Our bearing plant grinds the faces of its rings one side at a time, so the second face inherits the error of the first. We need a CNC double-sided lapping and fine-grinding machine that cuts both faces of flat steel parts at once.

1. Volume is 40 machines a year. The works cost should stay under €110,000 each, with little money tied up in tooling.
2. The main work is ring blanks 62 mm outside, 48 mm inside and 10 mm thick, at 300 an hour or more. Single parts up to 180 mm across and 20 mm thick must also fit.
3. Each load must end within 5 µm of the set thickness, in a hall at 15 to 35 °C.
4. Both wheels take the bonded abrasive sets that we stock: 700 mm outside, 320 mm inside, 5 mm thick. They turn opposite ways, each at 2.2 m/s or more at the middle of the abrasive.
5. The force on the load must be adjustable during the cycle, up to at least 6 kN.
6. The operator prepares the next load while the machine cuts, at a working height of 900 to 1,100 mm. Between loads the middle of the lower wheel must be open from above.
7. Floor space, closed for work, is 4.2 m by 2.2 m. Nothing may stand higher than 2.2 m. Dry mass is at most 3,200 kg.
8. Services are 3 x 400 V at 32 A, and air at 0.6 MPa through a 12 mm hose.
9. Coolant is water-based. Solids above 40 µm must be taken out, and the coolant unit must come away from the machine for cleaning.
10. No finger may reach the turning wheels through any opening (ISO 13857).

**Design reasoning**

## What the load asks of the wheels

The stocked abrasive fixes the wheels at 700 mm. The middle of the abrasive lies at radius 255 mm, so 2.2 m/s needs 82 rpm. Motors of 1,450 rpm with 15:1 below and 14:1 above give 97 and 104 rpm.

I size for a working load of 6.7 kN. If cutting drag is a quarter of that (assumed), each wheel needs 6,700 x 0.25 x 0.255 = 427 N m. A 5.5 kW motor gives 36 N m; through the 15:1 worm at about 85% efficiency that is 460 N m. This is only 8% over an assumed need, so the drag must be measured before the motors are ordered.

At 300 rings an hour, a load of 30 may take six minutes, exchange included.

## Why five carriers

The rings sit in toothed carriers that roll between an inner ring of 45 pins and an outer ring of 125. Each carrier has 40 teeth and six pockets. Evenly spaced carriers mesh only if 45 + 125 divides by their number. Five works; six does not.

The pockets sweep radii 150 to 360 mm, so the work overruns both edges of the abrasive by 10 mm and wears it to the rim. Carriers are 8 mm thick, below the 10 mm rings. Inside the tooth roots a carrier is 230 mm across, so a 180 mm part can sit 15 mm off centre with nearly 10 mm of rim left, and still overrun both edges.

## Opening the machine under a 2.2 m ceiling

| Choice | Taken | Alternative | Why it loses |
|---|---|---|---|
| Access to lower wheel | Head lifts its wheel 120 mm, then swings 80° on a column | Portal that only lifts | Its wheel stays over the load; 300 mm of hand room asks 180 mm more of both cylinder stroke and quill room, so 1,945 mm becomes 2,305 mm |
| Upper drive | Motor beside the spindle, toothed belt | Motor and gear above the load cylinder | Arm top 1,700 + 20 + 220 + 155 + 395 = 2,490 mm |
| Base | Ribbed iron box, drives inside | Solid mineral casting | 0.65 m³ x 2.4 t/m³ is about 1.6 t, half the mass allowed, with no room for drives |
| Lower drives | Standard motors, hollow-shaft worm reducers | Direct-drive torque motors | Special motors work against the cost aim |

The load pushes the head up at 572 mm from its pivot: 6.7 x 0.572 = 3.8 kN m. The pivot's taper roller bearings stand 303 mm apart and carry about 12.7 kN each. The post is weakest at its 96 mm waist with a 68 mm bore, just above the lower bearing. There the stress is about 55 MPa; even tripled by a notch, it is a third of the 500 MPa at which quenched and tempered 42CrMo4 this thick yields.

A 16 mm pin locks the closed head 125 mm from the pivot. The drive's peak of 700 N m puts 5.6 kN on it. The middle of the lever's bush lies 15 mm below the pin's guide, so the pin bends at 5,600 x 15 / 402 = about 210 MPa; the shear is only 28 MPa. A jam can reach 1,500 N m before the drive's shear pins part, which bends the lock pin at about 450 MPa; its steel, not yet specified, must bear that.

## Pressing evenly

A 125 mm air cylinder pushes a 130 mm quill through a bronze liner. At 0.6 MPa it gives 7.4 kN, which leaves a margin for friction over 6.7 kN. A proportional valve changes the pressure during the cycle.

The head bends a little under load, so the upper wheel hangs on a spherical bearing and may tilt 0.5°. Three 7 mm brass pins at radius 55 mm protect the drive. At 235 MPa shear strength they part at 3 x 38.5 x 235 x 0.055 = about 1,500 N m, twice the peak.

## Ending at size

A contact probe hangs inside the hollow spindle and rests on a hardened anvil on the wheel axis, where nothing slides. Its tube is of the spindle's steel, so a common temperature change moves both alike. The stainless probe below the tube does not follow: if austenitic, it drifts by 0.269 x (16 - 12) = about 1.1 µm a degree, or about 22 µm from 15 to 35 °C. So the probe is ordered with a temperature sensor of its own, which reports over the same IO-Link line, and the controller takes the drift out. The probe reads the gap between the wheels' mountings, not the part itself. The anvil stands on the centre shaft, whose bearings are set with 20 to 50 µm of end play; how to keep that shaft seated while cutting is still to be worked out.

## Loading while cutting

A 760 mm rotary table level with the lower wheel holds five loaded carriers and one free place. With the head out, the outer pin ring sinks 25 mm, which puts its pins 9 mm below the wheel face. The carriers then slide across a perforated bridge plate. Two self-locking screws, their nuts tied by one belt, lift the ring evenly.

## Coolant and guard

A pump feeds a spinning ring on the upper wheel, and eight tubes lead on to the gaps between the abrasive tiles. The tray drains through a magnetic drum and 30 µm paper into a tank on castors.

The head's guard must pass over the pins, which leaves 26 mm above the bridge plate. A fence on the outer pin ring closes this slot to 5 mm. Its 8 mm notches stand 20 mm from the carriers' teeth.

## Materials and processes for 40 a year

| Pieces | Material | Process and what it asks |
|---|---|---|
| Base, head arm | GJL-300 | Cast from foam patterns, so no pattern equipment; stock on milled faces |
| Column, spindle housing, flanges | GJL-300 | Cast, then turned; round shapes |
| Main shaft, spindle, quill, post | 42CrMo4 | Turned and ground; undercuts at the seats |
| Wheel bodies, pin rings | C45 | Flame-cut, turned, drilled |
| Quill liner, lift nuts | CuSn12 | Turned; liner honed |
| Tray | S235, 3 mm | Laser, folded, welded, coated |
| Covers, guard, cabinet | DC01, mostly 2 mm | Laser or punch, folded, coated; inside radii of one thickness |
| Coolant ring, fence | Stainless 304, 2 mm | Laser, rolled |
| Carriers | Phenolic laminate | Routed |
| Bench frame | 6063 profile | Sawn, screwed |

Motors, reducers, bearings, cylinders, belts, probe, abrasive, pump and, but for one interface board, the controls are bought.

## Order of assembly

1. Level the base; add the loader frame and tray.
2. Fit the lower spindle and drives from above and through the base windows, then the ring lift.
3. Fit the lower wheel, pin rings, table and bridge plate.
4. Erect column and post, then lower the built head on to them.
5. Dowel the swing lever and the lock's bracket, then set the swing stop so that the spindles align.
6. Add cabinet, pendant and bench; pipe and wire; close the covers; roll in the coolant cart.

## Check against the brief

| Need | Verdict |
|---|---|
| 1 Cost | Not costed; to be added up from quotes before release. Foam patterns, laser-cut sheet and standard drives serve it |
| 2 Output | 30 rings a load; the six-minute cycle is to be tested |
| 2 Largest part | Met with a carrier cut for it; 20 mm work uses 10 of the probe's 17 mm outward travel |
| 3 Size within 5 µm | To be tested, at 15 and 35 °C too; the probe alone may err by 2 µm, and by about 1.1 µm more for each degree that its temperature reading is out; the anvil's end play of 20 to 50 µm comes on top, and breaks the limit unless its shaft is kept seated |
| 4 Abrasive and speed | Met: 2.6 and 2.8 m/s, opposite ways by separate inverters |
| 5 Force | Met: 7.4 kN at the piston, 6.7 kN working load |
| 6 Loading | Met: face at 990 mm; the swung head stays 229 mm from the wheel axis |
| 7 Space | Met: 3,813 x 1,935 mm, with a castor turned out; 1,993 mm high at the pendant arm |
| 7 Mass | Estimated at 2,800 kg; to be weighed |
| 8 Services | Current not shown: 27 A for the wheel and centre motors and 3.3 A for the rest leave 1.7 A, on typical motor figures; the inverters' input currents must be summed from their data sheets. Peaks are to be tested. Air met: the inlet takes the 12 mm hose, and the cylinders are sized at 0.6 MPa |
| 9 Coolant | Paper rated at 30 µm, result to be tested; the cart rolls away once its plug and two hoses are off |
| 10 Fingers | Missed: outside the guard the tray is open from above, 82 mm wide at the front, and a hand can reach down and under the pin ring to the lower wheel. This needs a fixed cover before the machine may run. Still to be worked out are how it parts round the column, what bears it when someone leans on it, and how it closes the tray's corners beside the loading table, all below the guard's foot at 1,016 mm. The gap between the lids of visor and hood is safe: with 20 mm work it lies about 118 mm from the turning coolant ring, where a 14 mm gap would need 120 mm, so the hood's lid reaches out to leave 10 mm, which needs only 80 mm. The model below still lacks the fixed cover, the head's pressure-sensitive edges and the hood's removable corner, and it cannot be released without them |

Trade-offs I accept, but for the head's missing edges and the hood's corner, which stay open:
- The swung head needs about 470 mm of aisle beyond the tray, on the side away from the loading table. Someone standing there could be struck or pinned, so the head needs pressure-sensitive edges that stop the swing; how far it runs on is to be tested. Which faces they must cover, and how their signal reaches the safety relay, is still to be worked out, as the head's cable and its sensor box are full.
- It still overhangs the lower wheel's edge, by 24 mm at the hood and about 120 mm at the cover above. To change that wheel, the hood's corner above it must unscrew, as the whole hood cannot come off past the upper wheel. The lower wheel's face must rise 66 mm to clear the inner pins, to 1,056 mm, so the opening must reach higher than that; how the corner parts from the hood's wall and sill is still to be worked out. The wheel weighs about 115 kg, so a travelling hoist must lift it clear of the pin rings and carry it aside before it is hoisted out.
- It passes the cabinet's safety bumper at about 25 mm. A hand caught there presses it and stops the swing; whether the head halts within the bumper's give is to be tested.
- Wheel wear shifts the probe's zero, which must be corrected from measured parts.
- The bridge plate must be reset on its five jacks after each dressing.

design.py (build123d, millimetres) builds the pieces and their assembly, and ends with product, the parts list, where each made piece names the folder of its shop programs. Its other words: bodies: what moves as one, the first standing still; joins: how the copies of a body hold; joints: a tree, each at 0 in the pose drawn; stops: copies that meet at the end of a range; loops: pins that close a linkage; couples: gears, screws, belts and cables; followers: pushed along until they touch; springs: their two ends; order: each copy with the way it comes from, and how far; show: about six seconds of the product at work; yearly: how many are made in a year; spec: the ratings, loads, sizes and flows of such a product; drives: what moves each axis; tools: tool points with their payload; harnesses: wires and cables with their ends, holds and runs, cut to length. Part 1 of 11:

FILE: design.py
"""CNC double-sided lapping and fine grinding machine with 700 mm wheels, swing head, rotary loading table, bench and coolant cart."""

import math
from functools import cache
from typing import NamedTuple

from build123d import *


class Motor(NamedTuple):
    """IEC 60072 flange motor, form B5."""
    shaft_d: float
    shaft_l: float
    key_w: float
    flange_d: float
    spigot_d: float
    bolt_d: float
    body_d: float
    length: float
    cable_d: float


class Worm(NamedTuple):
    """Hollow-shaft worm reducer; offset is the centre distance, with the side that the worm lies on."""
    offset: float
    width: float
    half: float
    worm_d: float
    bore: float
    key_w: float
    reach: float
    motor: Motor


class Ram(NamedTuple):
    """Air cylinder; out is how far it stands extended, reach the rod's length before the front face, port_x the ports' offset."""
    bore: float
    stroke: float
    side: float
    cap: float
    piston: float
    rod_d: float
    bolts: float
    out: float
    reach: float
    port: float
    port_x: float = 0


class Gearmotor(NamedTuple):
    side: float
    head: float
    motor: float
    shaft_d: float
    shaft_l: float
    bolts: float


class Gear(NamedTuple):
    """Switchgear with a row of screw terminals in its upper and its lower edge, at level over its mounting face."""
    width: float
    height: float
    depth: float
    poles: int
    pitch: float
    level: float = 30


class Unit(NamedTuple):
    """Switchgear on the backplate: the nets that the panel's wires bring to its edges, and those that leave by cables, parted by |."""
    piece: str
    u: float
    v: float
    top: str
    bottom: str = ""
    field: str = ""


def terminal_strip(poles, pitch):
    return Gear(poles * pitch + 16, 60, 48, poles, pitch)


def phases(circuit, marks="123"):
    return " ".join(f"{circuit}_{mark}" for mark in marks)


def polar(r, angle, centre=(0, 0)):
    return centre[0] + r * math.cos(math.radians(angle)), centre[1] + r * math.sin(math.radians(angle))


# ---------------------------------------------------------------- sizes
# The origin lies on the floor under the wheel axis.
SHEET, PLATE = 2, 3
RUN, SLIP, TIGHT = 0.06, 0.04, 0.04  # on the diameter: running play, a spigot's play, a press fit
SEAT, BORE_FIT, PIN_FIT = 0.015, 0.015, 0.02  # on the diameter: bearing seats k5 to m5, their bores K7 to M7, holes for pressed pins
WHEEL_PLAY = 0.12  # H7/f7: the wheels are changed by hand
LEAD, UNDERCUT, UNDERCUT_W = 1, 0.6, 3  # lead-in chamfer; relief at a ground shoulder, on the diameter, and its width
G_EIGHTH, G_QUARTER, G_HALF, G_ONE = 9.728, 13.157, 20.955, 33.249  # ISO 228 threads
PIPE_PITCH = {G_EIGHTH: 0.907, G_QUARTER: 1.337, G_HALF: 1.814, G_ONE: 2.309}

# Base, loader frame and their panels
BASE_X0, BASE_X1, BASE_Y, SILL, DECK = -198, 760, 468, 70, 800
BASE_WALL, DECK_T, BOSS_T, SILL_T, RIB_H, RIB_T, RIB_X, RIB_Y = 15, 25, 45, 40, 110, 12, 360, (-200, 75, 275)
BASE_EYES, BASE_EYE_THREAD = [(x, y) for x in (-158, 720) for y in (-428, 428)], 20  # for eye bolts
CABLE_WAY_D, SENSOR_WAY_D = 120, 24  # through the deck
LOADER_X1, LOADER_Y0, TUBE, TUBE_WALL = 858, -1058, 50, 3
LONG_RAIL, SHORT_RAIL = LOADER_X1 - BASE_X0 - 2 * TUBE, -BASE_Y - LOADER_Y0 - 2 * TUBE
LOADER_MID = ((BASE_X0 + LOADER_X1) / 2, (LOADER_Y0 - BASE_Y) / 2)
RAIL_Z = (SILL + TUBE / 2, DECK - TUBE / 2)
FRONT, SIDE = BASE_X0 - SHEET, LOADER_Y0 - SHEET  # outer faces of the panels
CORNER_X, CORNER_Y, FRONT_SEAM, SEAM = -78, -960, -180, 3
BASE_FEET = [(x, y) for x in (-145, 707) for y in (-415, 415)]
LOADER_FEET = [(x, LOADER_Y0 + TUBE / 2) for x in (-118, 785)]
FOOT_THREAD, BENCH_FOOT_THREAD, FOOT_PLATE_T, EYE_THREAD = 20, 10, 15, 12
LOUVRE_L, LOUVRE_W, LOUVRE_H, LOUVRE_PITCH, LOUVRE_Z = 110, 22, 10, (180, 42), 304
SIDE_LOUVRES, FRONT_LOUVRES, FAR_LOUVRES = 360, -562, 350  # middle of each field
PULL_L, PULL_W, PULL_Z = 100, 30, 520  # cut-out
SIDE_PULLS, FRONT_PULLS, SERVICE_PULL = (142, 578), (-752, -372), (80, 580)

# Tray
RIM, TRAY_FLOOR, TRAY_NOSE, NOSE_Z, TRAY_FOLD = 1000, DECK + PLATE, -590, 875, -205
TRAY_X1 = LOADER_X1 + SHEET
TRAY_PLAN = [(FRONT, -900), (TRAY_NOSE, -365), (TRAY_NOSE, 365), (FRONT, 720), (505, 720), (755, 470), (755, -345),
             (TRAY_X1, -345), (TRAY_X1, SIDE), (FRONT, SIDE)]
TRAY_SEAMS = [(FRONT, -925), (-150, 720), (805, -345)]
COLLAR_D, COLLAR_H = 356, 57
DRAIN, DRAIN_Z, DRAIN_D, DRAIN_WALL, DRAIN_R, DRAIN_OUT, HOSE_WALL = (-100, -555), 700, 50, 3, 75, FRONT - 26, 5
BEND_X, BEND_ANGLE, BEND_R, BEND_LEG, DRAIN_HOSE_R = FRONT - 50, 67, 35, 70, 180  # the push-fit bend outside the panel, and the hose's radius

# Wheels, pin rings and carriers: a lantern gear of module 6
WHEEL_D, WHEEL_BORE, WHEEL_T, ABRASIVE_T, WHEEL_FACE = 700, 300, 45, 5, 990
WHEEL_BOLT_R, FEED_HOLE_R, WHEEL_HOLES, WHEEL_HOLE_START = 310, 225, 8, 22.5
TILE, TILE_GAP, TILE_WEAR, ABRASIVE_BORE = 52, 2, 3, 320  # the work overruns both edges of the tiles by 10
MODULE, INNER_PINS, CARRIER_TEETH, CARRIERS = 6, 45, 40, 5
OUTER_PINS = INNER_PINS + 2 * CARRIER_TEETH
INNER_R, CARRIER_R, OUTER_R = (MODULE * n / 2 for n in (INNER_PINS, CARRIER_TEETH, OUTER_PINS))
PIN_D, PIN_L, PIN_SEAT, DRIFT_D = 10, 45, 17, 6  # a worn pin is driven out from below
CARRIER_T, POCKET_R, POCKETS, POCKET_PLAY, HOOK_RING_D = 8, 74, 6, 0.4, 40
WORK_D, WORK_BORE, WORK_T = 62, 48, 10
FENCE_R, FENCE_GAP, FENCE_PLAY, FENCE_NOTCH_W, FENCE_WEB_W, FENCE_LUG_W = OUTER_R + 25, 5, 2, 8, 6, 72  # openings by ISO 13857, 20 mm from the pins
FENCE_WEBS, FENCE_DRAINS, FENCE_SCREWS = (42, 48, 72, 81), (7, 21), (28, 77)  # degrees to either side of the x axis

# Bearings and shaft nuts: bore, outside, width
B32020, B32018, B32009, B32008 = (100, 150, 32), (90, 140, 32), (45, 75, 20), (40, 68, 19)
B16018, B6208, GE50 = (90, 140, 16), (40, 80, 18), (50, 75, 35)
KM18, KM10, KM9, KM8 = (90, 120, 16), (50, 70, 11), (45, 65, 10), (40, 58, 9)
NUT_PITCH = {KM18: 2, KM10: 1.5, KM9: 1.5, KM8: 1.5}
TAB_WASHER = {KM18: (1.75, 10, 3.5), KM9: (1.25, 6, 2.5)}  # DIN 5406: thickness, width and height of the inner tab
TABLE_O_RING, TABLE_FLANGE_D = (150, 3), 170  # bore, cord; it lies outside the flange's screws
SEALING_WASHER = (15, 1)  # the captive bonded seal of each screw that passes the tray's floor
MAIN_SEAL, CENTRE_SEAL, TABLE_SEAL = (170, 200, 15), (40, 55, 8), (50, 65, 8)
KEY_20, KEY_10, KEY_8, HUB_KEY, KEY_PROUD = (20, 8, 100), (10, 8, 45), (8, 7, 50), (10, 8, 25), 3  # width, height, length
KEYWAY_H = KEY_PROUD + 0.3

# Bought drives
IEC132, IEC100 = Motor(38, 80, 10, 300, 230, 265, 260, 395, 10.1), Motor(28, 60, 8, 250, 180, 215, 200, 320, 8.5)
WHEEL_WORM, CENTRE_WORM = Worm(155, 190, 160, 60, 70, 20, 240, IEC132), Worm(-100, 140, 110, 42, 35, 10, 195, IEC100)
WHEEL_RATIO, CENTRE_RATIO, PLANETARY_RATIO, MOTOR_RPM = 15, 20, 7, 1450
PLANETARY_H, PLANETARY_SHAFT, PLANETARY_SHAFT_L, PLANETARY_KEY, PLANETARY_PILOT = 155, 40, 88, 12, 110
FRAME_90, FRAME_80 = Gearmotor(90, 65, 135, 15, 40, 73.5), Gearmotor(80, 45, 100, 10, 32, 66)

# Lower unit, heights over the deck
HOUSING_PILOT, HOUSING_FOOT, HOUSING_FLANGE_T, HOUSING_TOP = 280, -250, 22, 65
HOUSING_D, HOUSING_FLANGE_D, HOUSING_HEAD_D, HOUSING_FOOT_T, HOUSING_BORE = 190, 350, 224, 20, 128
MAIN_TOP_Z, MAIN_LOW_Z, CENTRE_TOP_Z, CENTRE_LOW_Z = -34, -210, 51, -60  # undersides of the bearings
SETTING_RING_T = 3
MAIN_WAIST_D, GREASE_WEB_Z, GREASE_WEB_T = 96, MAIN_TOP_Z - 16, 10  # the web keeps the grease in the upper bearing
GREASE_FEED_R, GREASE_FEED_ANGLE, GREASE_FEED_Z = 120, 165, HOUSING_FLANGE_T / 2
GREASE_FEED_D = 6.8  # the tap drill of its M8 plug
SHAFT_HEAD, FLANGE_WELL, WELL_D, FLANGE_T, SKIRT_Z, WHEEL_PILOT_H = 80, 105, 280, 24, 40, 6
SKIRT_BORE, SKIRT_D, WELL_DRAIN_D = COLLAR_D + 16, COLLAR_D + 36, 8
FLANGE_TOP = WHEEL_FACE - DECK - WHEEL_T - ABRASIVE_T
RING_TOP, RING_T, INNER_HUB_Z = WHEEL_FACE - DECK - 12, 28, 115
ADAPTER_T = 16
ADAPTER_Z = HOUSING_FOOT - WHEEL_WORM.width - ADAPTER_T
MAIN_FOOT, CENTRE_BORE = HOUSING_FOOT - WHEEL_WORM.width + 2, 44
MAIN_KEY_Z, CENTRE_KEY_Z = HOUSING_FOOT - WHEEL_WORM.width / 2, (ADAPTER_Z - CENTRE_WORM.width / 2, 142)
LIFT_SPOTS, LIFT_MOTOR_SPOT, IDLER_SPOTS = [(0, 400), (0, -400)], (246, -150), [(-135, 80), (-135, -80)]
LIFT_DROP, LIFT_POST_D, LIFT_THREAD, LIFT_LEAD, GUIDE_D, GUIDE_FLANGE_D, GUIDE_GASKET_T = 25, 30, 24, 5, 52, 96, 1
LIFT_PLATE_Z, LIFT_PLATE_T, LIFT_BELT_Z, LIFT_BELT_W = -85, 10, -82, 15
LIFT_TEETH, LIFT_PULLEY_D, IDLER_D = 40, 62.5, 40  # HTD 5M
LIFT_GROOVE, LIFT_PULLEY_W, NUT_JOURNAL, LIFT_SHOULDER, LIFT_RELIEF = 3.2, 21, 38, -13, 10
NUT_FLOAT, LIFT_TAKE_UP = 1, 7  # the nuts' end float, more than gasket and tray can take away; the motor's travel each way
GUIDE_TOP, GUIDE_FLANGE_TOP, FLAG_D, FLAG_T = RING_TOP - RING_T - LIFT_DROP, 15, 44, 6

# Proximity switches M8x1 on their brackets, and grease nipples
SENSOR_D, SENSOR_L, SENSOR_OUT, SENSOR_GAP, SENSOR_H, PHOTO_EYE_D = 8, 45, 8, 1.5, 20, 12
INDEX_T, RING_INDEX_D, TABLE_INDEX_D = 4, 130, 70
INDEX_DROP = SENSOR_H - INDEX_T / 2
CENTRE_FOOT = ADAPTER_Z - CENTRE_WORM.width - INDEX_DROP
NIPPLE_THREAD, NIPPLE_DEPTH, GREASE_WAY_D, SPOT_FACE_D = 6, 9, 5, 14  # DIN 71412

# Rotary table, heights over the deck
TABLE_SPOT, TABLE_D, TABLE_T, TABLE_PLACES, TABLE_PLACE_R = (410, -670), 760, 9.5, 6, 252  # ground from 10 mm plate
TABLE_Z = WHEEL_FACE - DECK - TABLE_T
TABLE_PLATE_T, TABLE_PILOT, TABLE_HOUSING_D, TABLE_HOUSING_TOP, TABLE_SHAFT_D, TABLE_KEY_Z = 12, 100, 104, 140, 25, -90
TABLE_BEARING_Z, TABLE_HUB_Z, TABLE_HUB_BORE, HUB_KEY_Z, TABLE_DRIVE_Z, TABLE_FLANGE_TOP = 114, 146, 35, 163, -135, 18
BRIDGE_T, BRIDGE_POSTS = 7.5, [(-150, -1010), (100, -1010), (-150, -520), (20, -480), (326, -281)]  # ground from 8 mm plate
BRIDGE_R, BRIDGE_TOP = INNER_R + CARRIER_R + POCKET_R + WORK_D / 2 + 3, WHEEL_FACE - 0.2  # outside the work's track and under the carriers'
RAMP_ANGLE, BRIDGE_RAMP, TABLE_RAMP = 15, 0.8, TILE_WEAR + 0.5  # lead-ins and their depths
BRIDGE_POST_H, JACK_D, JACK_H, JACK_THREAD, JACK_STEM = 142, 24, 32, 16, 26
SENSOR_POST, REFLECTOR_POST, POST_TOP = (695, -350), (745, -435), 1065
SPLASH_Y, SPLASH_X, SPLASH_TOP, GROMMET_SPOT = -262, (335, 585, 750), 1222, (655, 1035)

# Swing column and head arm
PIVOT_SPOT, COLUMN_H, POST_FLANGE_T = (545, 175), 470, 36
COLUMN_D, COLUMN_BORE, COLUMN_FOOT_D, COLUMN_FOOT_T, COLUMN_PILOT, COLUMN_PILOT_H = 230, 184, 330, 30, 210, 5
COLUMN_SKIRT_D, COLUMN_SKIRT_T, COLUMN_SKIRT_GRIP = COLLAR_D + 24, 3, 2  # its bore is stretched over the column
POST_PILOT, POST_BORE, POST_CORE, POST_FLANGE_D, LOCK_BUSH_D, ARM_EYES, ARM_EYE_THREAD = 100, 56, 68, 210, 26, (160, 280), 16
ARM_Z, ARM_H, ARM_R, ARM_WALL, SHELF_T = 1365, 335, 105, 14, 20
SWING, CRANK_R, CRANK_ANGLE, LOCK_R, LOCK_ANGLE = 80, 110, 50, 125, 215
LEVER_Z, LEVER_T, LEVER_W = 25, 20, 50  # over the arm's top
DOWEL_D, DOWEL_L = 8, 32
LOCK_DOWELS, LOCK_DOWEL_SEAT = [(-16, -50), (72, -14)], 14  # they take the upper wheel's torque from the arm into the lock's bracket
HOME_SWITCH_D, HOME_ANGLE, HOME_Z, HOME_ENDS = 12, 208, 390, (-27, 43)  # the safety switch in the column's wall
CRANK_SPOT = polar(CRANK_R, CRANK_ANGLE, PIVOT_SPOT)
ANCHOR_SPOT, SWING_FACE, EYE_D, EYE_W, SWING_PIN_THREAD = (75, CRANK_SPOT[1]), 390, 16, 24, 12
LIFT_UP, LIFT_DOWN, LOCK_TOP = 120, WORK_T + 2 * ABRASIVE_T, 64  # the wheels still close when both are worn out
LOAD_RAM = Ram(125, LIFT_UP + LIFT_DOWN, 142, 25, 30, 32, 110, LIFT_UP, 142, G_HALF, 32)
SWING_RAM = Ram(63, 145, 75, 45, 30, 20, 56.5, 142, CRANK_SPOT[0] - SWING_FACE, G_QUARTER)  # both ends of the swing lie in its cushions
LOCK_RAM = Ram(40, 25, 54, 16, 14, 16, 38, 25, LOCK_TOP - LEVER_Z, G_QUARTER)
EJECTOR_RAM = Ram(63, 25, 77, 20, 15, 20, 56.5, 0, 80, G_QUARTER)
PORT_DEPTH, FITTING_H, LOCK_BORE = 9, 22, LOCK_RAM.rod_d + 0.1
BELT_CENTRES, BELT_ANGLE, BELT_W, BELT_TAKE_UP = 330, -36, 40, 5
PLANETARY_FLANGE_D, PLANETARY_BOLT_R, TENSION_POST_D, TENSION_SPIGOT, TENSION_REACH, TENSION_Z = 200, 86, 30, 20, 33, 12
DRIVE_SPOT = polar(BELT_CENTRES, BELT_ANGLE)
BIG_TEETH, BIG_PULLEY_D, SMALL_TEETH, SMALL_PULLEY_D, BIG_GROOVE = 56, 246.8, 28, 122, 9.5  # HTD 14M
SMALL_PULLEY_W, SMALL_PULLEY_FACE, PULLEY_FLANGE_D = 50, BELT_W + 5, SMALL_PULLEY_D + 16
PULLEY_Z, PULLEY_W, PULLEY_BEARING_Z, SPLINE_FLANGE_T = -70, 54, -52, 12  # under the arm
SPLINE_MODULE, SPLINE_N, SPLINE_PLAY = 2, 25, 0.1  # involute, 20 degrees
SPLINE_ROOT, SPLINE_MINOR, SPLINE_MAJOR = (SPLINE_MODULE * (SPLINE_N + more) for more in (-2.5, -1.5, 2))
HANGER_SPOTS, NOZZLE_SPOT = [(200, -335), (200, 335), (386, 40)], (175, 265)
QUILL_KEY, QUILL_KEY_Z, KEY_PLATE_T, KEYWAY_DEPTH, LINER_GREASE_Z = (16, 30), 160, 10, 7, 100
CUFF_D, CUFF_H = 148, 12  # the bellows' seats
# Coolant way to the head: a riser in the post, a swivel on the pivot's axis, a hose to the nozzle
RISER_Z, RISER_WALL, RISER_BRACKET_H, UNION_TAIL_Z, TAIL, FEED_WALL = 730, 2, 85, 62, (30, 65), 4
HOSE_DROP_SPOT, FLOW_TAIL_Z, BASE_HOSE_Z, RISER_ANGLE, RISER_FOOT_R = (320, 335), 55, 635, 330, 76
VALVE_PLATE_Y, VALVE_PLATE_TAB, ISLAND_Y, PROPORTIONAL_Y = (55, 335), 50, 240, 115
TIE_PLATE_PLAN = [(355, 195), (355, 50), (405, 10), (405, -58), (445, -58), (445, 20), (400, 55), (400, 195)]
SENSOR_BOX, SENSOR_BOX_SPOT = (170, 56, 32), (115, 165)
LEAD_WAY_Z, LEAD_TUBE_L, PROBE_LEAD_D = 9, 58, 3  # the probe's lead leaves the quill's cap by a tube that rides in a slot of the arm

# Upper unit, heights over the upper wheel's face
UPPER_FLANGE_Z, WEB_TOP, RIB_TOP, TROUGH_TOP = WHEEL_T + ABRASIVE_T, 74, 100, 150
TROUGH_D, TROUGH_BORE, LIP_BORE, POUR_R, FEED_TUBE_D, FEED_TUBE_Z = 470, 290, 410, 175, 18, 64
SHIELD_D, SHIELD_TOP, KEY_HOLE_D = 690, 122, 24
FLOAT_Z, FLOAT_W, FLOAT_TOP, DRIVE_RING_Z, DRIVE_RING_T, DRIVE_RING_D = 88, 28, 106, 109, 16, 136
COLLAR_Z, COLLAR_T = DRIVE_RING_Z + DRIVE_RING_T, 8
DRIVE_PIN_R, DRIVE_PINS, DRIVE_PIN_PLAY, SHEAR_PIN_D = 55, 3, 1, 7
QUILL_D, LINER_D, QUILL_Z, QUILL_TOP, CAP_TOP, SPINDLE_TOP_Z = 130, 144, 390, 545, 578, 500
QUILL_PLAY = 0.1  # pressing the liner in takes 0.03 of it
ROD_THREAD, ROD_THREAD_L, PROBE_TUBE_D, PROBE_TUBE_Z, ANVIL_T = 24, 18, 14, (265, QUILL_TOP), 18
ANVIL_THREAD, ANVIL_STEM = 12, 18
PROBE_TIP, PROBE_NOSE, PLUNGER_D, PLUNGER_HEAD = DECK + RING_TOP + ANVIL_T - WHEEL_FACE - WORK_T, 45, 6, (72, 76)
PLUNGER_TRAVEL = [-17, 23]  # from work 25 thick between new wheels to worn-out wheels that touch
ROD_PITCH, CAP_SPIGOT, PROBE_THREAD, TUBE_THREAD, SPINDLE_BORE, COLLAR_HUB_D, COLLAR_HUB_H = 2, 9, 8, 12, 18, 76, 22

# Head cover, visor and hood
HEAD_FRONT, HEAD_Y, HEAD_CHAMFER, HEAD_Z0, HEAD_TOP, COVER_Z0 = -255, 360, 55, 1275, 1945, 1255
HEAD_SEAM = HEAD_FRONT + HEAD_CHAMFER
COWL_PLAN = [(HEAD_SEAM, HEAD_Y), (HEAD_FRONT, HEAD_Y - HEAD_CHAMFER), (HEAD_FRONT, HEAD_CHAMFER - HEAD_Y), (HEAD_SEAM, -HEAD_Y)]
TAIL_PLAN = [(358, -HEAD_Y), (715, 105), (715, 215), (670, 295), (595, 340), (450, HEAD_Y)]  # it swings 25 clear of the bumper
LIFTING_HOLE, BAR_X, BAR_Z, BAR_T = (195, 1868), -108, (1420, 1650), 5
GAUGE_BOX, GAUGE_BOX_Z, GAUGE_PITCH = (600, 375, 35), 1472, 158
LABEL_V, GAUGE_V, KNOB_V = 130, 73, -55  # over the middle of the box
VISOR_R, VISOR_Z0, VISOR_TOP, VISOR_END, HOOD_START, LID_BORE = 505, 1016, 1250, 38, 52, TROUGH_D + 18
WINDOW_Z, WINDOW_H, WINDOW_ANGLE, PANE_ANGLE, PANE_T = 1120, 130, 63, 73, 2
HOOD_HALF = [(HOOD_START, VISOR_R), (95, VISOR_R), (325, 260), (405, 95)]
HOOD_PLAN = [(x, -y) for x, y in HOOD_HALF] + HOOD_HALF[::-1]
LID_GAP = 10  # between the lids of visor and hood, by ISO 13857
NECK_X, NECK_Y, NECK_TOP, NECK_GAP = HEAD_FRONT + 6, HEAD_Y - 6, 1324, 3  # the guard between the lids and the head cover
NECK_HALF = [(NECK_X, 0), (NECK_X, NECK_Y - 52), (HEAD_SEAM + 3, NECK_Y), (235, NECK_Y), *HOOD_HALF[2:], (HOOD_HALF[-1][0], 0)]
HATCH_SPOT, HATCH, HATCH_LAP = (170, 1615), (480, 410), 20  # the service opening in the far cover
HINGE_OFF, HINGE_OPEN, PANEL_THREAD, REGULATOR_THREAD = 8, 110, 22, 32
SPACER_TUBE, HANGER_TUBE = (6, 10), (10, 20)  # bore, outside
# The frames inside visor and hood
GUARD_TUBE, HOOP_WALL, GUARD_SILL_BORE, GUARD_SILL_GAP, VENT_HOLE_D = 40, 2, 2 * FENCE_R - 6, 4, 6
HOOP_R, HOOP_Z, STILE_Z = VISOR_R - SHEET - GUARD_TUBE / 2, VISOR_TOP - SHEET - GUARD_TUBE / 2, VISOR_Z0 + SHEET
STILE_SPOT, VISOR_HINGE_Z = (VISOR_END - GUARD_TUBE / 2, HOOP_R), (1052, 1212)
JIB_T, JIB_Y, JIB_UNDER, JIB_SCREW_Y = 25, (268, 455, VISOR_R - SHEET), NECK_TOP + NECK_GAP, (284, 338)
JIB_EAR_Z = (1112, 1152)  # the open visor's stop, between the hinges
REST_H, REST_W, REST_RELIEF, REST_RAMP, VISOR_SWITCH_Z = 22, 28, 3, (32, 9), 1162

# Cabinet, from its near front corner, and pendant
CABINET_CORNER, CABINET_L, CABINET_W, CABINET_TOP = (BASE_X1, -340), 1390, 810, 1835
CABINET_FOLD, JAMB, DOOR_T, MULLION_W, MULLION_T, TONGUE_T, TONGUE_RAMP = 30, 40, 20, 60, 19, 6, 2.5
LIP_Y, LIP_W, DOOR_SEAL_W, DOOR_SEAL_T = CABINET_W - 26, 24, 11, 6  # back of the lip round the door opening, and the foam on it
TONGUE_Z = LIP_Y - CABINET_W - MULLION_T
DOOR_W, DOOR_H = (CABINET_L - 2 * JAMB - 3 * SEAM) / 2, CABINET_TOP - SILL - 2 * JAMB - 2 * SEAM
SIDE_COVER, SIDE_COVER_SPOT, GASKET_T = (1000, 1690, 14), (872, 970), 10
CABINET_FEET = [(x, y) for x in (80, CABINET_L - 80) for y in (70, CABINET_W - 70)]
BACKPLATE_Y, BACKPLATE_Z = 40, (400, 1760)
BUMPER, BUMPER_SPOT, BUMPER_LEAD, BUMPER_LEAD_D = (330, 570, 14), (297, 1540), (135, 160), 12  # where the head swings toward the cabinet
ARM_FOOT, ARM_PAD_T, ARM_REACH, ARM_HEADING, ARM_D, SWIVEL_H, SPIGOT_H = (72, 90), 10, 700, -46, 76.1, 27, 34
ELBOW_R, SWIVEL_ARC, SWIVEL_STOP_Z = 76, 90, 18
ROOF_BEAM, ROOF_BEAM_X = (60, 30), 157
FRICTION_WASHER, FRICTION_GAP = (50.5, 70, 2), 1.7  # each swivel's nut squeezes it
ARM_SWING, PENDANT_SWING = [5 - SWIVEL_ARC, 5], [-SWIVEL_ARC / 2, SWIVEL_ARC / 2]
PENDANT_W, PENDANT_H, PENDANT_R, PENDANT_Y, BEZEL_T, BEZEL_CHAMFER, PENDANT_SEAL = 670, 465, 20, (-54, 61), 10, 2, 6
PANEL, PANEL_DROP = (570, 358), 234
SCREEN_SPOT, SCREEN, SELECTOR_SPOT = (-46, 61), (225, 116), (193, -99)
BUTTON_ROW = [-163 + 80 * k for k in range(4)]
STOP_SPOT, RED_SPOT = (BUTTON_ROW[0], -129), (BUTTON_ROW[2], -129)
WHITE_SPOTS = [(u, -80) for u in BUTTON_ROW] + [(BUTTON_ROW[1], -129), (217, 38)]
SETUP_SPOTS = [(BUTTON_ROW[3], -129), (217, 79), (217, 120)]
CONTROL_SPOTS = [STOP_SPOT, RED_SPOT, SELECTOR_SPOT, *WHITE_SPOTS, *SETUP_SPOTS]
HANDLE_D, HANDLE_L, HANDLE_DROP, HANDLE_POSTS, HANDLE_Y = 22, 560, 36, (-170, 170), -38

# Bench, from its near front corner
BENCH_CORNER, BENCH_L, BENCH_W, BENCH_Z0, BENCH_Z1, PROFILE = (880, -870), 1550, 470, 75, 700, 40
BENCH_LONG_Z = (BENCH_Z0 + PROFILE / 2, BENCH_Z1 - PROFILE / 2)
BENCH_CROSS_Z = (BENCH_Z0 + 1.5 * PROFILE, BENCH_Z1 - 1.5 * PROFILE)
BENCH_X, BENCH_Y = (PROFILE / 2, BENCH_L - PROFILE / 2), (PROFILE / 2, BENCH_W - PROFILE / 2)
BENCH_FEET, BENCH_DECK_T = [(x, y) for x in (85, BENCH_L - 85) for y in BENCH_Y], 5
BENCH_DECK = BENCH_Z1 + BENCH_DECK_T
VENT_SPOT, VENT_D = (753, 400), 110
TOP_X, TOP_Y, TOP_T, EDGE_Z = (-15, 1710), (-80, 450), 5, (965, 1010)
TOP_UNDER, BEARER = WHEEL_FACE - TOP_T, 40
LEG_X, LEG_Y, LEG = (120, 905, 1270), (90, 370), 20
EJECTOR_SPOT, PAD_D, PAD_T, PAD_THREAD, STAND_TOP = (1085, 230), 210, 35, (16, 1.5), 880
VALVE_SPOT = (1370, 130)
BRIDGE_SPOT, BEAM, BEAM_Z, GAUGE_RAIL_Z, GAUGE_RAIL_T = (1025, 50), (770, 40, 60), 38, 155, 10
DIAL_X, DIAL_Z, STEM_D, RAIL_POST_X, BEAM_FOOT_X = (-340, -215, 190), 215, 8, (65, 230), (-310, 310)

# Coolant cart
TANK_CORNER, TANK, TANK_Z0 = (-1110, -880), (810, 1335, 215), 70
BIN_CORNER, BIN, BIN_Z0 = (-1025, -1215), (640, 327, 175), 70
CASTOR_H, CASTOR_D, CASTOR_TRAIL, CASTOR_OUT, BRACKET_T = 100, 75, 25, 50, 8  # the wheels swivel clear of the troughs
BRACKET_W, BRACKET_H, BRACKET_BEND_R = 56, 60, 12
TANK_CASTOR_Y, BIN_CASTOR_Y = (140, 1305), (80, 287)
TOW_HOLE_D, TOW_HOLE_X, TOW_HOLE_DOWN = 14, 250, 23  # under the tank's rim, above the coolant
LID_TOP = TANK_Z0 + TANK[2] + PLATE
FILTER_CORNER, FILTER_W, LID_LIP = (-1100, -870), 620, 16
# Side view of the filter (y, z), from the foot of its nose
FILTER_STEPS = [(855, 0), (855, 350), (600, 350), (600, 295), (285, 295), (285, 189)]
FILTER_NOSE, MOTOR_HORN = [(-72, 189), (-72, 100), (0, 0)], [(75, 272), (62, 296), (-8, 317)]
NOSE_LIP, NOSE_TAB_X = 14, (210, 230)
BAND_DRIVE, BAND_TAIL, BAND_WHEEL_D, BAND_SHAFT_D, CART_SHAFT_D, BAND_EDGE = (-18, 132), (720, 78), 90, 20, 24, 15
PAPER_SPOT, PAPER_D, PAPER_W, CRADLE_T = (725, 245), 160, 600, 6
POOL, POOL_Z, POOL_R, GUIDE_T, SHOE_T = (210, 520), 70, 150, 12, 20  # the dip in the mesh band
TIE_SPOT, SHOE_SPOTS, BAND_RAIL_SPOTS = (520, 240), [(270, 135), (520, 135)], [(210, 45), (390, 45), (500, 50)]
CHAIN_LINKS, CHAIN_PITCH, BAND_CHAIN_ANGLE, DRUM_CHAIN_ANGLE = 42, 9.525, 73, 118  # ISO 606 06B
SPROCKET_D, SPROCKET_TEETH, SPROCKET_Z, GUARD_T, BUSH_H, BUSH_FLANGE_T = 50, 15, 15, 1.5, 13, 7  # under the guards
GUARD_H = GAUGE_BOX[2] - SHEET + GUARD_T  # guards and gauge box stand on the same spacers
CHAIN_CENTRES = (CHAIN_LINKS - SPROCKET_TEETH) / 2 * CHAIN_PITCH
PITCH_R, CHAIN_ROLLER_D, CHAIN_INSIDE, LINK_H, LINK_T = CHAIN_PITCH / 2 / math.sin(math.pi / SPROCKET_TEETH), 6.35, 5.72, 8.2, 2.4
SEPARATOR_X, SEPARATOR_FLOOR, SEPARATOR_Y, SEPARATOR_TOP = (255, 565), 162, (160, 470), 302
SEPARATOR_W = SEPARATOR_X[1] - SEPARATOR_X[0]
DRUM_SPOT, DRUM_D, ROLLER_D, INLET_SPOT = (230, 243), 120, 64, (350, 195)
DRUM_L, DRUM_DISC_T = SEPARATOR_W - 8, 8
ROLLER_SPOT = polar((DRUM_D + ROLLER_D) / 2, 67, DRUM_SPOT)
STUD_X = (SEPARATOR_X[0] - 13, SEPARATOR_X[1] + 13)
SPRING_D, SPRING_WIRE, SPRING_COILS, SPRING_L, SPRING_FREE = 13, 1.8, 8, 30, 36  # each presses with 55 N
AXLE_FLAT, AXLE_FLAT_L, ROLLER_LIFT, SPRING_WASHER = 5, 18, 4, (6.4, 18, 1.6)
CROSS_BARS = [(60, 0), (800, 0), (312, SEPARATOR_FLOOR - 8), (440, SEPARATOR_FLOOR - 8)]
CHUTE_SPOT, CHUTE_SLOPE, CHUTE_L = (170, 274), 27, 175
PUMP_SPOT, FEED_Z, FEED_X, FEED_BORE = (-480, 155), (340, 680), -260, 25
WEB_T, TANK_DRAIN_SPOT, DRAIN_SOCKET_L = 0.5, (700, 1270), 17
POOL_FLOAT_X, TANK_FLOAT_SPOT, POOL_FLOAT_L, TANK_FLOAT_L, FLOAT_STEM = 580, (-430, -20), 60, 140, 14
JUNCTION, JUNCTION_LID_T, JUNCTION_GLAND_Z = (100, 160, 64), 6, 30

# Air
AIR_SPOT, SHOP_HOSE, WORK_HOSE, AIR_VALVE_L, LUBRICATOR_END, DUMP_VALVE_L = (392, 610), 12, 8, 88, -100, 60
BANJO_REACH, BANJO_LEVELS = 32, (19, 45)  # the holding valve's outlets for a working hose and for the pilot hose
GAUGE_HOSE, BRANCH_Z, BRANCH_L = 4, (14, 42), 28

# Electrics. On the backplate u runs to the right from its middle, and v up from the floor.
GROMMET_D, GROMMET_BORE, GLAND_L, SUPPLY_THREAD, SUPPLY_CABLE_D = 18, 13, 20, 32, 16.6
MOUNT_THREAD, MOUNT_STEM, MOUNT_H, TIE_BRIDGE_H, RING_SEAT = 6, 8, 8, 5, 6
RAIL_W, RAIL_H, RAIL_TROUGH, GEAR_FOOT, GEAR_SHOULDER, ENTRY_DEPTH = 35, 7.5, 27, 3, 48, 8  # top-hat rail, IEC 60715
DUCT_W, DUCT_H, SLOT_W, SLOT_PITCH, DUCT_U, DUCT_V = 60, 80, 12, 25, 530, (1680, 1400, 1120)
UPPER_ROW, MIDDLE_ROW, LOWER_ROW, INVERTER_ROW = 1540, 1260, 980, 880
GEAR = {
    "Main breaker": Gear(54, 84, 72, 3, 18), "Motor breaker": Gear(54, 84, 72, 3, 18), "Control breaker": Gear(36, 84, 72, 2, 18),
    "Busbar": Gear(54, 144, 40, 3, 18), "Contactor": Gear(62, 90, 110, 5, 12), "Motor starter": Gear(45, 100, 114, 4, 10),
    "Motor relay": Gear(16, 90, 80, 2, 7.5, 40), "Safety relay": Gear(77, 100, 114, 14, 5), "Transformer": Gear(150, 130, 140, 3, 12),
    "Power supply": Gear(50, 124, 117, 3, 7.5), "Controller": Gear(170, 100, 80, 32, 5), "Inverter": Gear(140, 260, 170, 7, 16, 80),
    "Power terminals": terminal_strip(6, 12), "Supply terminals": terminal_strip(14, 5.2), "Cable terminals": terminal_strip(27, 4.2),
    "Earth terminals": terminal_strip(11, 8), "Isolator block": Gear(72, 70, 50, 4, 16, -37),
}
POWER_LANE, SIGNAL_LANE, DATA_LANE = 25, 50, 69  # heights in the ducts
SPUR_V, SPUR_U = (1515, 1640), -676  # where wires leave the left duct for the isolator and the upper fan
# Cables that leave by the entry frame, from the top down: where each comes down the backplate, and its diameter
FIELD_CABLES = {"head": (415, 10.3), "sensors": (250, 16.5), "table": (157, 7), "lift": (132, 7), "cart": (95, 10.3), "earth": (46, 6.1),
                "upper": (-125, IEC132.cable_d), "centre": (-275, IEC100.cable_d), "lower": (-425, IEC132.cable_d)}
ENTRY_SPOT, ENTRY, ENTRY_PITCH, SOCKET_SPOT, SOCKET_H = (-150, 512), (44, 240, 17), 22, (-40, 320), 28
CART_CABLES = {"band": 5.7, "pool": 5.6, "drum": 5.7, "tank": 4.2, "feed": 10.3, "pump": 7}  # diameters, gland by gland
BOARD, BOARD_Z, BOARD_HOLE_D, HEADER_PITCH = (160, 100, 1.6), 22, 4.3, 5.08
D_SUB_SPOT, D_SUB_EARS, D_SUB_HOLE_D = (5, -40.9), 47.1, 4  # 25-way, IEC 60807-3

# The circuit. A net in lower case belongs to the power circuit of that name; nets in capitals are 24 V.
HEAD_INPUTS, HEAD_VALVES = "WHEEL_DOWN WHEEL_UP HEAD_IN HEAD_OUT LOCKED UNLOCKED FLOW_OK AIR_OK", "SWING_OUT SWING_IN LOAD_VALVE LIFT_VALVE LOCK_VALVE"
HEAD_NETS = f"{HEAD_INPUTS} {HEAD_VALVES} VISOR_LOCK VISOR_1 VISOR_2 SETPOINT PROBE +24V_HEAD 0V"
HEAD_PINS = [k // 2 + 1 + 13 * (k % 2) for k in range(len(HEAD_NETS.split()) + 2) if k // 2 != 6]  # on the board's 25-way D-sub; pins 7 and 20 are free
BOARD_HEADERS = {  # pin 1, in pitches from the board's middle, and the nets from there to the left
    "J2": (12, HEAD_INPUTS), "J3": (3, HEAD_VALVES), "J4": (-3, "VISOR_LOCK VISOR_1 VISOR_2"), "J5": (-7, "SETPOINT AGND PROBE"),
    "J6": (-11, "+24V 0V")}
WHITE_NETS, SETUP_NETS = "START RAISE LOWER SWING RESET COOLANT", "JOG INDEX EJECT"
PENDANT_NETS = f"+24V 0V VISOR_1 VISOR_2 STOP_1 STOP_2 {WHITE_NETS} {SETUP_NETS} HALT AUTO PE"
UPPER_NETS = f"{PENDANT_NETS} | - - - - - - - BUMPER_1 BUMPER_2"
CART_NETS = f"{phases('pump', 'UVW')} PE control_N filter_L band_L +24V POOL_HIGH TANK_OK"
CART_PINS = {net: net if net == "PE" else str(pin) for pin, net in enumerate(CART_NETS.split(), 1)}  # the earth contact leads and bonds the hood; 4 is free
JUNCTION_NETS = f"TANK_OK POOL_HIGH +24V band_L filter_L control_N PE {phases('pump', 'UVW')}"
MOTOR_NETS = f"{CART_NETS} | lift_up lift_down control_N PE | {phases('table', 'UVW')} PE"
SENSOR_NETS = ("+24V 0V RING_INDEX | +24V 0V TABLE_INDEX | +24V 0V RING_UP | +24V 0V RING_DOWN | +24V 0V CARRIER | +24V PAD_UP | +24V PAD_DOWN | "
               "0V PAD_VALVE | 0V DUMP_VALVE | +24V 0V HOME_1 HOME_2")
PLC_INPUTS = (f"+24V 0V SAFE_OK TANK_OK RING_INDEX TABLE_INDEX RING_UP RING_DOWN CARRIER PAD_UP PAD_DOWN {HEAD_INPUTS} "
              f"{WHITE_NETS.replace('RESET ', '')} {SETUP_NETS.replace('JOG', 'JOG_OK')} HALT AUTO")
PLC_OUTPUTS = f"- - - - - SAFE_24V 0V TABLE_ON PUMP_ON RAISE_RING LOWER_RING FILTER_ON PAD_VALVE {HEAD_VALVES} - - - PROBE AGND SETPOINT"  # PROBE: IO-Link
HUBS = {  # terminals that share a net out; like nets in a strip are bridged
    "X1": phases("fused", "112233"), "X3": phases("control", "LLLNNN") + " motor_L" * 3, "X6": "+24V " * 5 + "0V " * 9, "XPE": "PE " * 11}
BRANCHES = ("lower", "centre", "upper", "table", "pump")
SWITCHGEAR = {
    "T1": Unit("Transformer", -410, UPPER_ROW, phases("secondary", "LN"), phases("primary", "12") + " PE"),
    "Q1": Unit("Main breaker", -250, UPPER_ROW, phases("mains"), phases("fused")),
    "X1": Unit("Power terminals", -150, UPPER_ROW, HUBS["X1"], HUBS["X1"]),
    "Q2": Unit("Control breaker", -62, UPPER_ROW, phases("fused", "12"), phases("primary", "12")),
    "Q3": Unit("Control breaker", 0, UPPER_ROW, phases("secondary", "LN"), phases("control", "LN")),
    "X3": Unit("Supply terminals", 112, UPPER_ROW, HUBS["X3"], HUBS["X3"]),
    "G1": Unit("Power supply", 250, UPPER_ROW, "supply_plus supply_minus", phases("control", "LN") + " PE"),
    "Q4": Unit("Control breaker", 325, UPPER_ROW, "supply_plus supply_minus", "+24V 0V"),
    "X4": Unit("Cable terminals", 440, UPPER_ROW, "", UPPER_NETS, UPPER_NETS),
    "K1": Unit("Contactor", -450, MIDDLE_ROW, phases("fused") + " SAFE RESET", phases("drives") + " 0V RESET_OK"),
    "W1": Unit("Busbar", -375, MIDDLE_ROW, phases("drives")),
    **{f"Q{5 + k}": Unit("Motor breaker", -375 + GEAR["Busbar"].width * k, MIDDLE_ROW, "", phases(circuit))
       for k, circuit in enumerate(BRANCHES)},
    "K2": Unit("Motor starter", -107, MIDDLE_ROW, phases("table") + " TABLE_ON", phases("table", "UVW") + " 0V"),
    "K3": Unit("Motor starter", -59, MIDDLE_ROW, phases("pump") + " PUMP_ON", phases("pump", "UVW") + " 0V"),
    "K4": Unit("Motor relay", -12, MIDDLE_ROW, "motor_L RAISE_RING", "lift_up 0V"),
    "K5": Unit("Motor relay", 13, MIDDLE_ROW, "motor_L LOWER_RING", "lift_down 0V"),
    "K6": Unit("Motor relay", 38, MIDDLE_ROW, "motor_L FILTER_ON", "filter_L 0V"),
    "K8": Unit("Motor relay", 63, MIDDLE_ROW, "motor_L POOL_HIGH", "band_L 0V"),
    "K7": Unit("Safety relay", 113, MIDDLE_ROW, "control_L - +24V +24V STOP_1 STOP_2 RESET_OK HOME_1 HOME_2 JOG JOG_OK BUMPER_1 BUMPER_2",
               "motor_L - SAFE 0V SAFE_OK SAFE_24V DUMP_VALVE VISOR_LOCK LOWER_STO1 LOWER_STO2 CENTRE_STO1 CENTRE_STO2 UPPER_STO1 UPPER_STO2"),
    "X6": Unit("Supply terminals", 200, MIDDLE_ROW, HUBS["X6"], HUBS["X6"]),
    "A1": Unit("Controller", 345, MIDDLE_ROW, PLC_INPUTS, PLC_OUTPUTS),
    # Each inverter has two safe-torque-off channels, whose common returns to 0 V.
    **{f"U{k}": Unit("Inverter", FIELD_CABLES[circuit][0], INVERTER_ROW, f"{phases(circuit)} PE {circuit.upper()}_STO1 {circuit.upper()}_STO2 0V", "",
                     f"- {phases(circuit, 'UVW')} PE")
       for k, circuit in enumerate(BRANCHES[:3], 1)},
    "XPE": Unit("Earth terminals", 6, LOWER_ROW, HUBS["XPE"], "", "- PE | - - - - - - - - PE"),
    "X2": Unit("Cable terminals", 123, LOWER_ROW, MOTOR_NETS, "", MOTOR_NETS),
    "X5": Unit("Cable terminals", 253, LOWER_ROW, SENSOR_NETS, "", SENSOR_NETS),
}
BOARD_U = 410


# ---------------------------------------------------------------- features
# A section's (u, v) are (y, z) along X, (x, z) along Y and (x, y) along Z.
ADD, CUT, KEEP = Mode.ADD, Mode.SUBTRACT, Mode.INTERSECT
HOME, MIDDLE = Location(), [(0, 0)]
SECTION = {"X": Plane.YZ, "Y": Plane.XZ, "Z": Plane.XY}
WAY = {"+X": Vector(1, 0, 0), "-X": Vector(-1, 0, 0), "+Y": Vector(0, 1, 0), "-Y": Vector(0, -1, 0), "+Z": Vector(0, 0, 1), "-Z": Vector(0, 0, -1)}
RIGHT = {"+X": "+Y", "-X": "-Y", "+Y": "-X", "-Y": "+X", "+Z": "+X", "-Z": "+X"}


def circle_of(r, count, start=0, centre=(0, 0)):
    return [polar(r, start + 360 * k / count, centre) for k in range(count)]


def grid(us, vs):
    return [(u, v) for u in us for v in vs]


def square_of(width, height=None, centre=(0, 0)):
    height = height or width
    return grid((centre[0] - width / 2, centre[0] + width / 2), (centre[1] - height / 2, centre[1] + height / 2))


def row(pitch, count, middle=0):
    return [middle + pitch * (k - (count - 1) / 2) for k in range(count)]


def either_side(angles, middle=0):
    return [middle + side * angle for side in (-1, 1) for angle in angles]


def facing(way, spots, level, *frames):
    """Places at the spots of a face, with their z pointing that way."""
    axis = way[1]
    origins = [SECTION[axis].from_local_coords(spot) + WAY["+" + axis] * level for spot in spots]
    return [frame * Plane(origin, WAY[RIGHT[way]], WAY[way]).location for frame in frames or [HOME] for origin in origins]


def rect(u0, u1, v0, v1, r=0):
    return [(u0, v0, r), (u1, v0, r), (u1, v1, r), (u0, v1, r)]


def centred(width, height, r=0, centre=(0, 0)):
    return rect(centre[0] - width / 2, centre[0] + width / 2, centre[1] - height / 2, centre[1] + height / 2, r)


def hexagon(across, centre=(0, 0)):
    return circle_of(across / math.sqrt(3), 6, 0, centre)


def outline(corners):
    """A face through corners (u, v), or (u, v, radius) where they are rounded."""
    points, turns = [Vector(*corner[:2]) for corner in corners], []
    for k, (corner, point) in enumerate(zip(corners, points)):
        radius = corner[2] if len(corner) > 2 else 0
        if radius:
            back, ahead = ((points[(k + step) % len(points)] - point).normalized() for step in (-1, 1))
            half = math.radians(back.get_angle(ahead)) / 2
            leg, rise = radius / math.tan(half), radius / math.sin(half) - radius
            turns.append([point + back * leg, point + (back + ahead).normalized() * rise, point + ahead * leg])
        else:
            turns.append([point])
    return joined_up(turns)


def joined_up(turns):
    """A face whose corners and three-point arcs are joined by straight lines."""
    edges = []
    for turn, following in zip(turns, turns[1:] + turns[:1]):
        if len(turn) == 3:
            edges.append(Edge.make_three_point_arc(*turn))
        if (following[0] - turn[-1]).length > 1e-6:
            edges.append(Edge.make_line(turn[-1], following[0]))
    return Face(Wire(edges))


def sheet_faces(path, t):
    """Both faces of a sheet folded along path, with inside radii of one thickness; t lies to the left, or to the right if negative."""
    ways = [(Vector(*b) - Vector(*a)).normalized() for a, b in zip(path, path[1:])]
    near, far = [], []
    for point, before, after in zip(path, ways[:1] + ways, ways + ways[-1:]):
        mitre = Vector(-before.Y - after.Y, before.X + after.X) * (t / (1 + before.dot(after)))
        turn = before.cross(after).Z * t
        radii = (0, 0) if abs(turn) < 1e-9 else (2, 1) if turn > 0 else (1, 2)
        near.append((*point, radii[0] * abs(t)))
        far.append((point[0] + mitre.X, point[1] + mitre.Y, radii[1] * abs(t)))
    return near, far


def folded(path, t):
    near, far = sheet_faces(path, t)
    return near + far[::-1]


def wrapped(wheels, grow=0):
    """The face inside a belt round wheels (u, v, radius), anticlockwise; a negative radius bends it backward."""
    angles = [math.degrees(math.atan2(b[1] - a[1], b[0] - a[0]) - math.acos((a[2] - b[2]) / math.dist(a[:2], b[:2])))
              for a, b in zip(wheels, wheels[1:] + wheels[:1])]
    turns = []
    for k, (u, v, r) in enumerate(wheels):
        wrap = (angles[k] - angles[k - 1]) % 360 - 360 * (r < 0)
        turns.append([Vector(*polar(r + grow, angles[k - 1] + wrap * share, (u, v))) for share in (0, 0.5, 1)])
    return joined_up(turns)


def push(faces, axis, start, end, mode=ADD, at=HOME):
    """Extrudes faces along an axis, from start to end."""
    plane = at * Pos(WAY["+" + axis] * start) * SECTION[axis].location
    way = (at * Pos(WAY["+" + axis])).position - at.position
    extrude([plane * face for face in faces], amount=end - start, dir=way, mode=mode)


def prism(corners, axis, start, end, mode=ADD, at=HOME):
    push([outline(corners)], axis, start, end, mode, at)


def rods(d, spots, axis, start, end, mode=ADD, at=HOME):
    push([Pos(*spot) * Face(Wire.make_circle(d / 2)) for spot in spots], axis, start, end, mode, at)


def holes(d, spots, axis, start, end, at=HOME):
    rods(d, spots, axis, start, end, CUT, at)


def disc(d, start, end, at=HOME):
    rods(d, MIDDLE, "Z", start, end, ADD, at)


def bore(d, start, end, at=HOME):
    rods(d, MIDDLE, "Z", start, end, CUT, at)


def turned(profile, mode=ADD, at=HOME, arc=360):
    """Revolves a profile of (radius, z) about z."""
    revolve(at * (Plane.XZ * outline(profile)), Axis.Z.located(at), arc, mode=mode)


def step_corners(start, steps):
    levels = [start] + [top for d, top in steps]
    return [corner for (d, top), z in zip(steps, levels) for corner in ((d / 2, z), (d / 2, top))]


def stepped(start, *steps, mode=ADD, at=HOME):
    """A shaft, or with CUT a bore, from start upward in steps of (diameter, up to z)."""
    turned([(0, start), *step_corners(start, steps), (0, steps[-1][1])], mode, at)


def led_in(path, side, lead):
    """The inner corners of a path; those that turn left (side 1) or right (-1) are chamfered, where the step has room for it."""
    corners = []
    for a, b, c in zip(*([Vector(*point) for point in path[k:]] for k in range(3))):
        room = min((b - a).length, (c - b).length)
        if (b - a).cross(c - b).Z * side > 0 and room > UNDERCUT:
            size = lead if room > 2 * lead else min(lead, 0.5)
            corners += [tuple(b + (end - b).normalized() * size)[:2] for end in (a, c)]
        else:
            corners.append((b.X, b.Y))
    return corners


def shaft(start, *steps, lead=LEAD):
    """Steps with a lead-in on each edge."""
    ends = (0, start), (0, steps[-1][1])
    turned([ends[0], *led_in([ends[0], *step_corners(start, steps), ends[1]], 1, lead), ends[1]])


def bored(start, *steps, lead=LEAD, at=HOME):
    """A through bore in steps, with a lead-in on each edge."""
    (first, _), (last, top) = steps[0], steps[-1]
    turned([(0, start), *led_in([(first, start), *step_corners(start, steps), (last, top)], -1, lead), (0, top)], CUT, at)


def seat_under(d, shoulder):
    """The steps of a ground seat that ends in an undercut below its shoulder."""
    return (d, shoulder - UNDERCUT_W), (round(d) - UNDERCUT, shoulder)

def seat_over(d, shoulder, top):
    return (round(d) - UNDERCUT, shoulder + UNDERCUT_W), (d, top)


def nut_relief_d(nut):
    return nut[0] - 2 * NUT_PITCH[nut]


def thread_under(nut, face):
    """The steps of a shaft nut's thread below a bearing's face, and of its relief within the bearing."""
    return (nut[0], face + LEAD), (nut_relief_d(nut), face + LEAD + 2 * NUT_PITCH[nut])


def thread_over(nut, face, top):
    """The steps of a bearing's seat up to its face, the relief and the nut's thread."""
    return (nut[0] + SEAT, face - LEAD - 2 * NUT_PITCH[nut]), (nut_relief_d(nut), face - LEAD), (nut[0], top)


def tab_slot(nut, face, end):
    """Floor, width and ends of the slot for a tab washer, from the thread's end to just past the bearing's face."""
    _, width, height = TAB_WASHER[nut]
    return nut[0] / 2 - height - 0.5, width + 1, min(face, end) - width / 2, max(face, end) + width / 2


def key_slot(key, shaft_d, z):
    """Floor, width and ends of a DIN 6885 pocket."""
    width, height, length = key
    return shaft_d / 2 + KEY_PROUD - height, width, z - length / 2, z + length / 2


def slot_outline(width, start, end):
    return rect(-width / 2, width / 2, start, end, width / 2)


def take_up_slot(width, travel, centre, angle=0):
    """A round-ended slot that gives this travel each way."""
    return [(*polar(v, angle + 90, polar(u, angle, centre)), r) for u, v, r in centred(width + 2 * travel, width, width / 2)]


def shaft_slots(slots):
    """Round-ended slots in the +x side of a shaft."""
    for floor, width, start, end in slots:
        prism(slot_outline(width, start, end), "X", floor, floor + width, CUT)


def o_ring_groove(ring):
    """Inner and outer radius and depth of a face groove that squeezes the cord by a quarter."""
    inside, cord = ring
    return inside / 2, inside / 2 + 1.4 * cord, 0.75 * cord


def face_groove(ring, z):
    inner, outer, depth = o_ring_groove(ring)
    turned(rect(inner, outer, z, z + depth), CUT)


def upright_edges(part, radius):
    """The edges along z that lie on a circle about the axis."""
    return [edge for edge in part.edges().filter_by(Axis.Z) if abs(math.hypot(edge.center().X, edge.center().Y) - radius) < 0.01 and abs(edge.center().Y) > 0.01]


def pattern(shape, places, mode=ADD):
    with Locations(*places):
        add(shape, mode=mode)


def box_tube(width, height, wall, axis, start, end):
    prism(centred(width, height, 2 * wall), axis, start, end)
    prism(centred(width - 2 * wall, height - 2 * wall, wall), axis, start, end, CUT)


def pan(width, height, depth, t=SHEET):
    """A sheet with four edges folded down to z = 0."""
    x, y = width / 2, height / 2
    prism(folded([(-x, 0), (-x, depth), (x, depth), (x, 0)], -t), "Y", 2 * t - y, y - 2 * t)
    prism(folded([(-y, 0), (-y, depth), (y, depth), (y, 0)], -t), "X", 2 * t - x, x - 2 * t)


def pipe(points, bend_r, d, wall):
    with BuildLine(mode=Mode.PRIVATE) as path:
        FilletPolyline(*points, radius=bend_r)
    mouth = Plane(points[0], z_dir=Vector(*points[1]) - Vector(*points[0]))
    sweep(Face(Wire.make_circle(d / 2, mouth), [Wire.make_circle(d / 2 - wall, mouth)]), path.wire())


def keyed_bore(d, key_w, start, end, at=HOME):
    bore(d, start, end, at)
    prism(rect(0, d / 2 + KEYWAY_H, -key_w / 2, key_w / 2), "Z", start, end, CUT, at)


def key_place(key, shaft_d, z):
    return Pos(shaft_d / 2 + KEY_PROUD - key[1], 0, z)
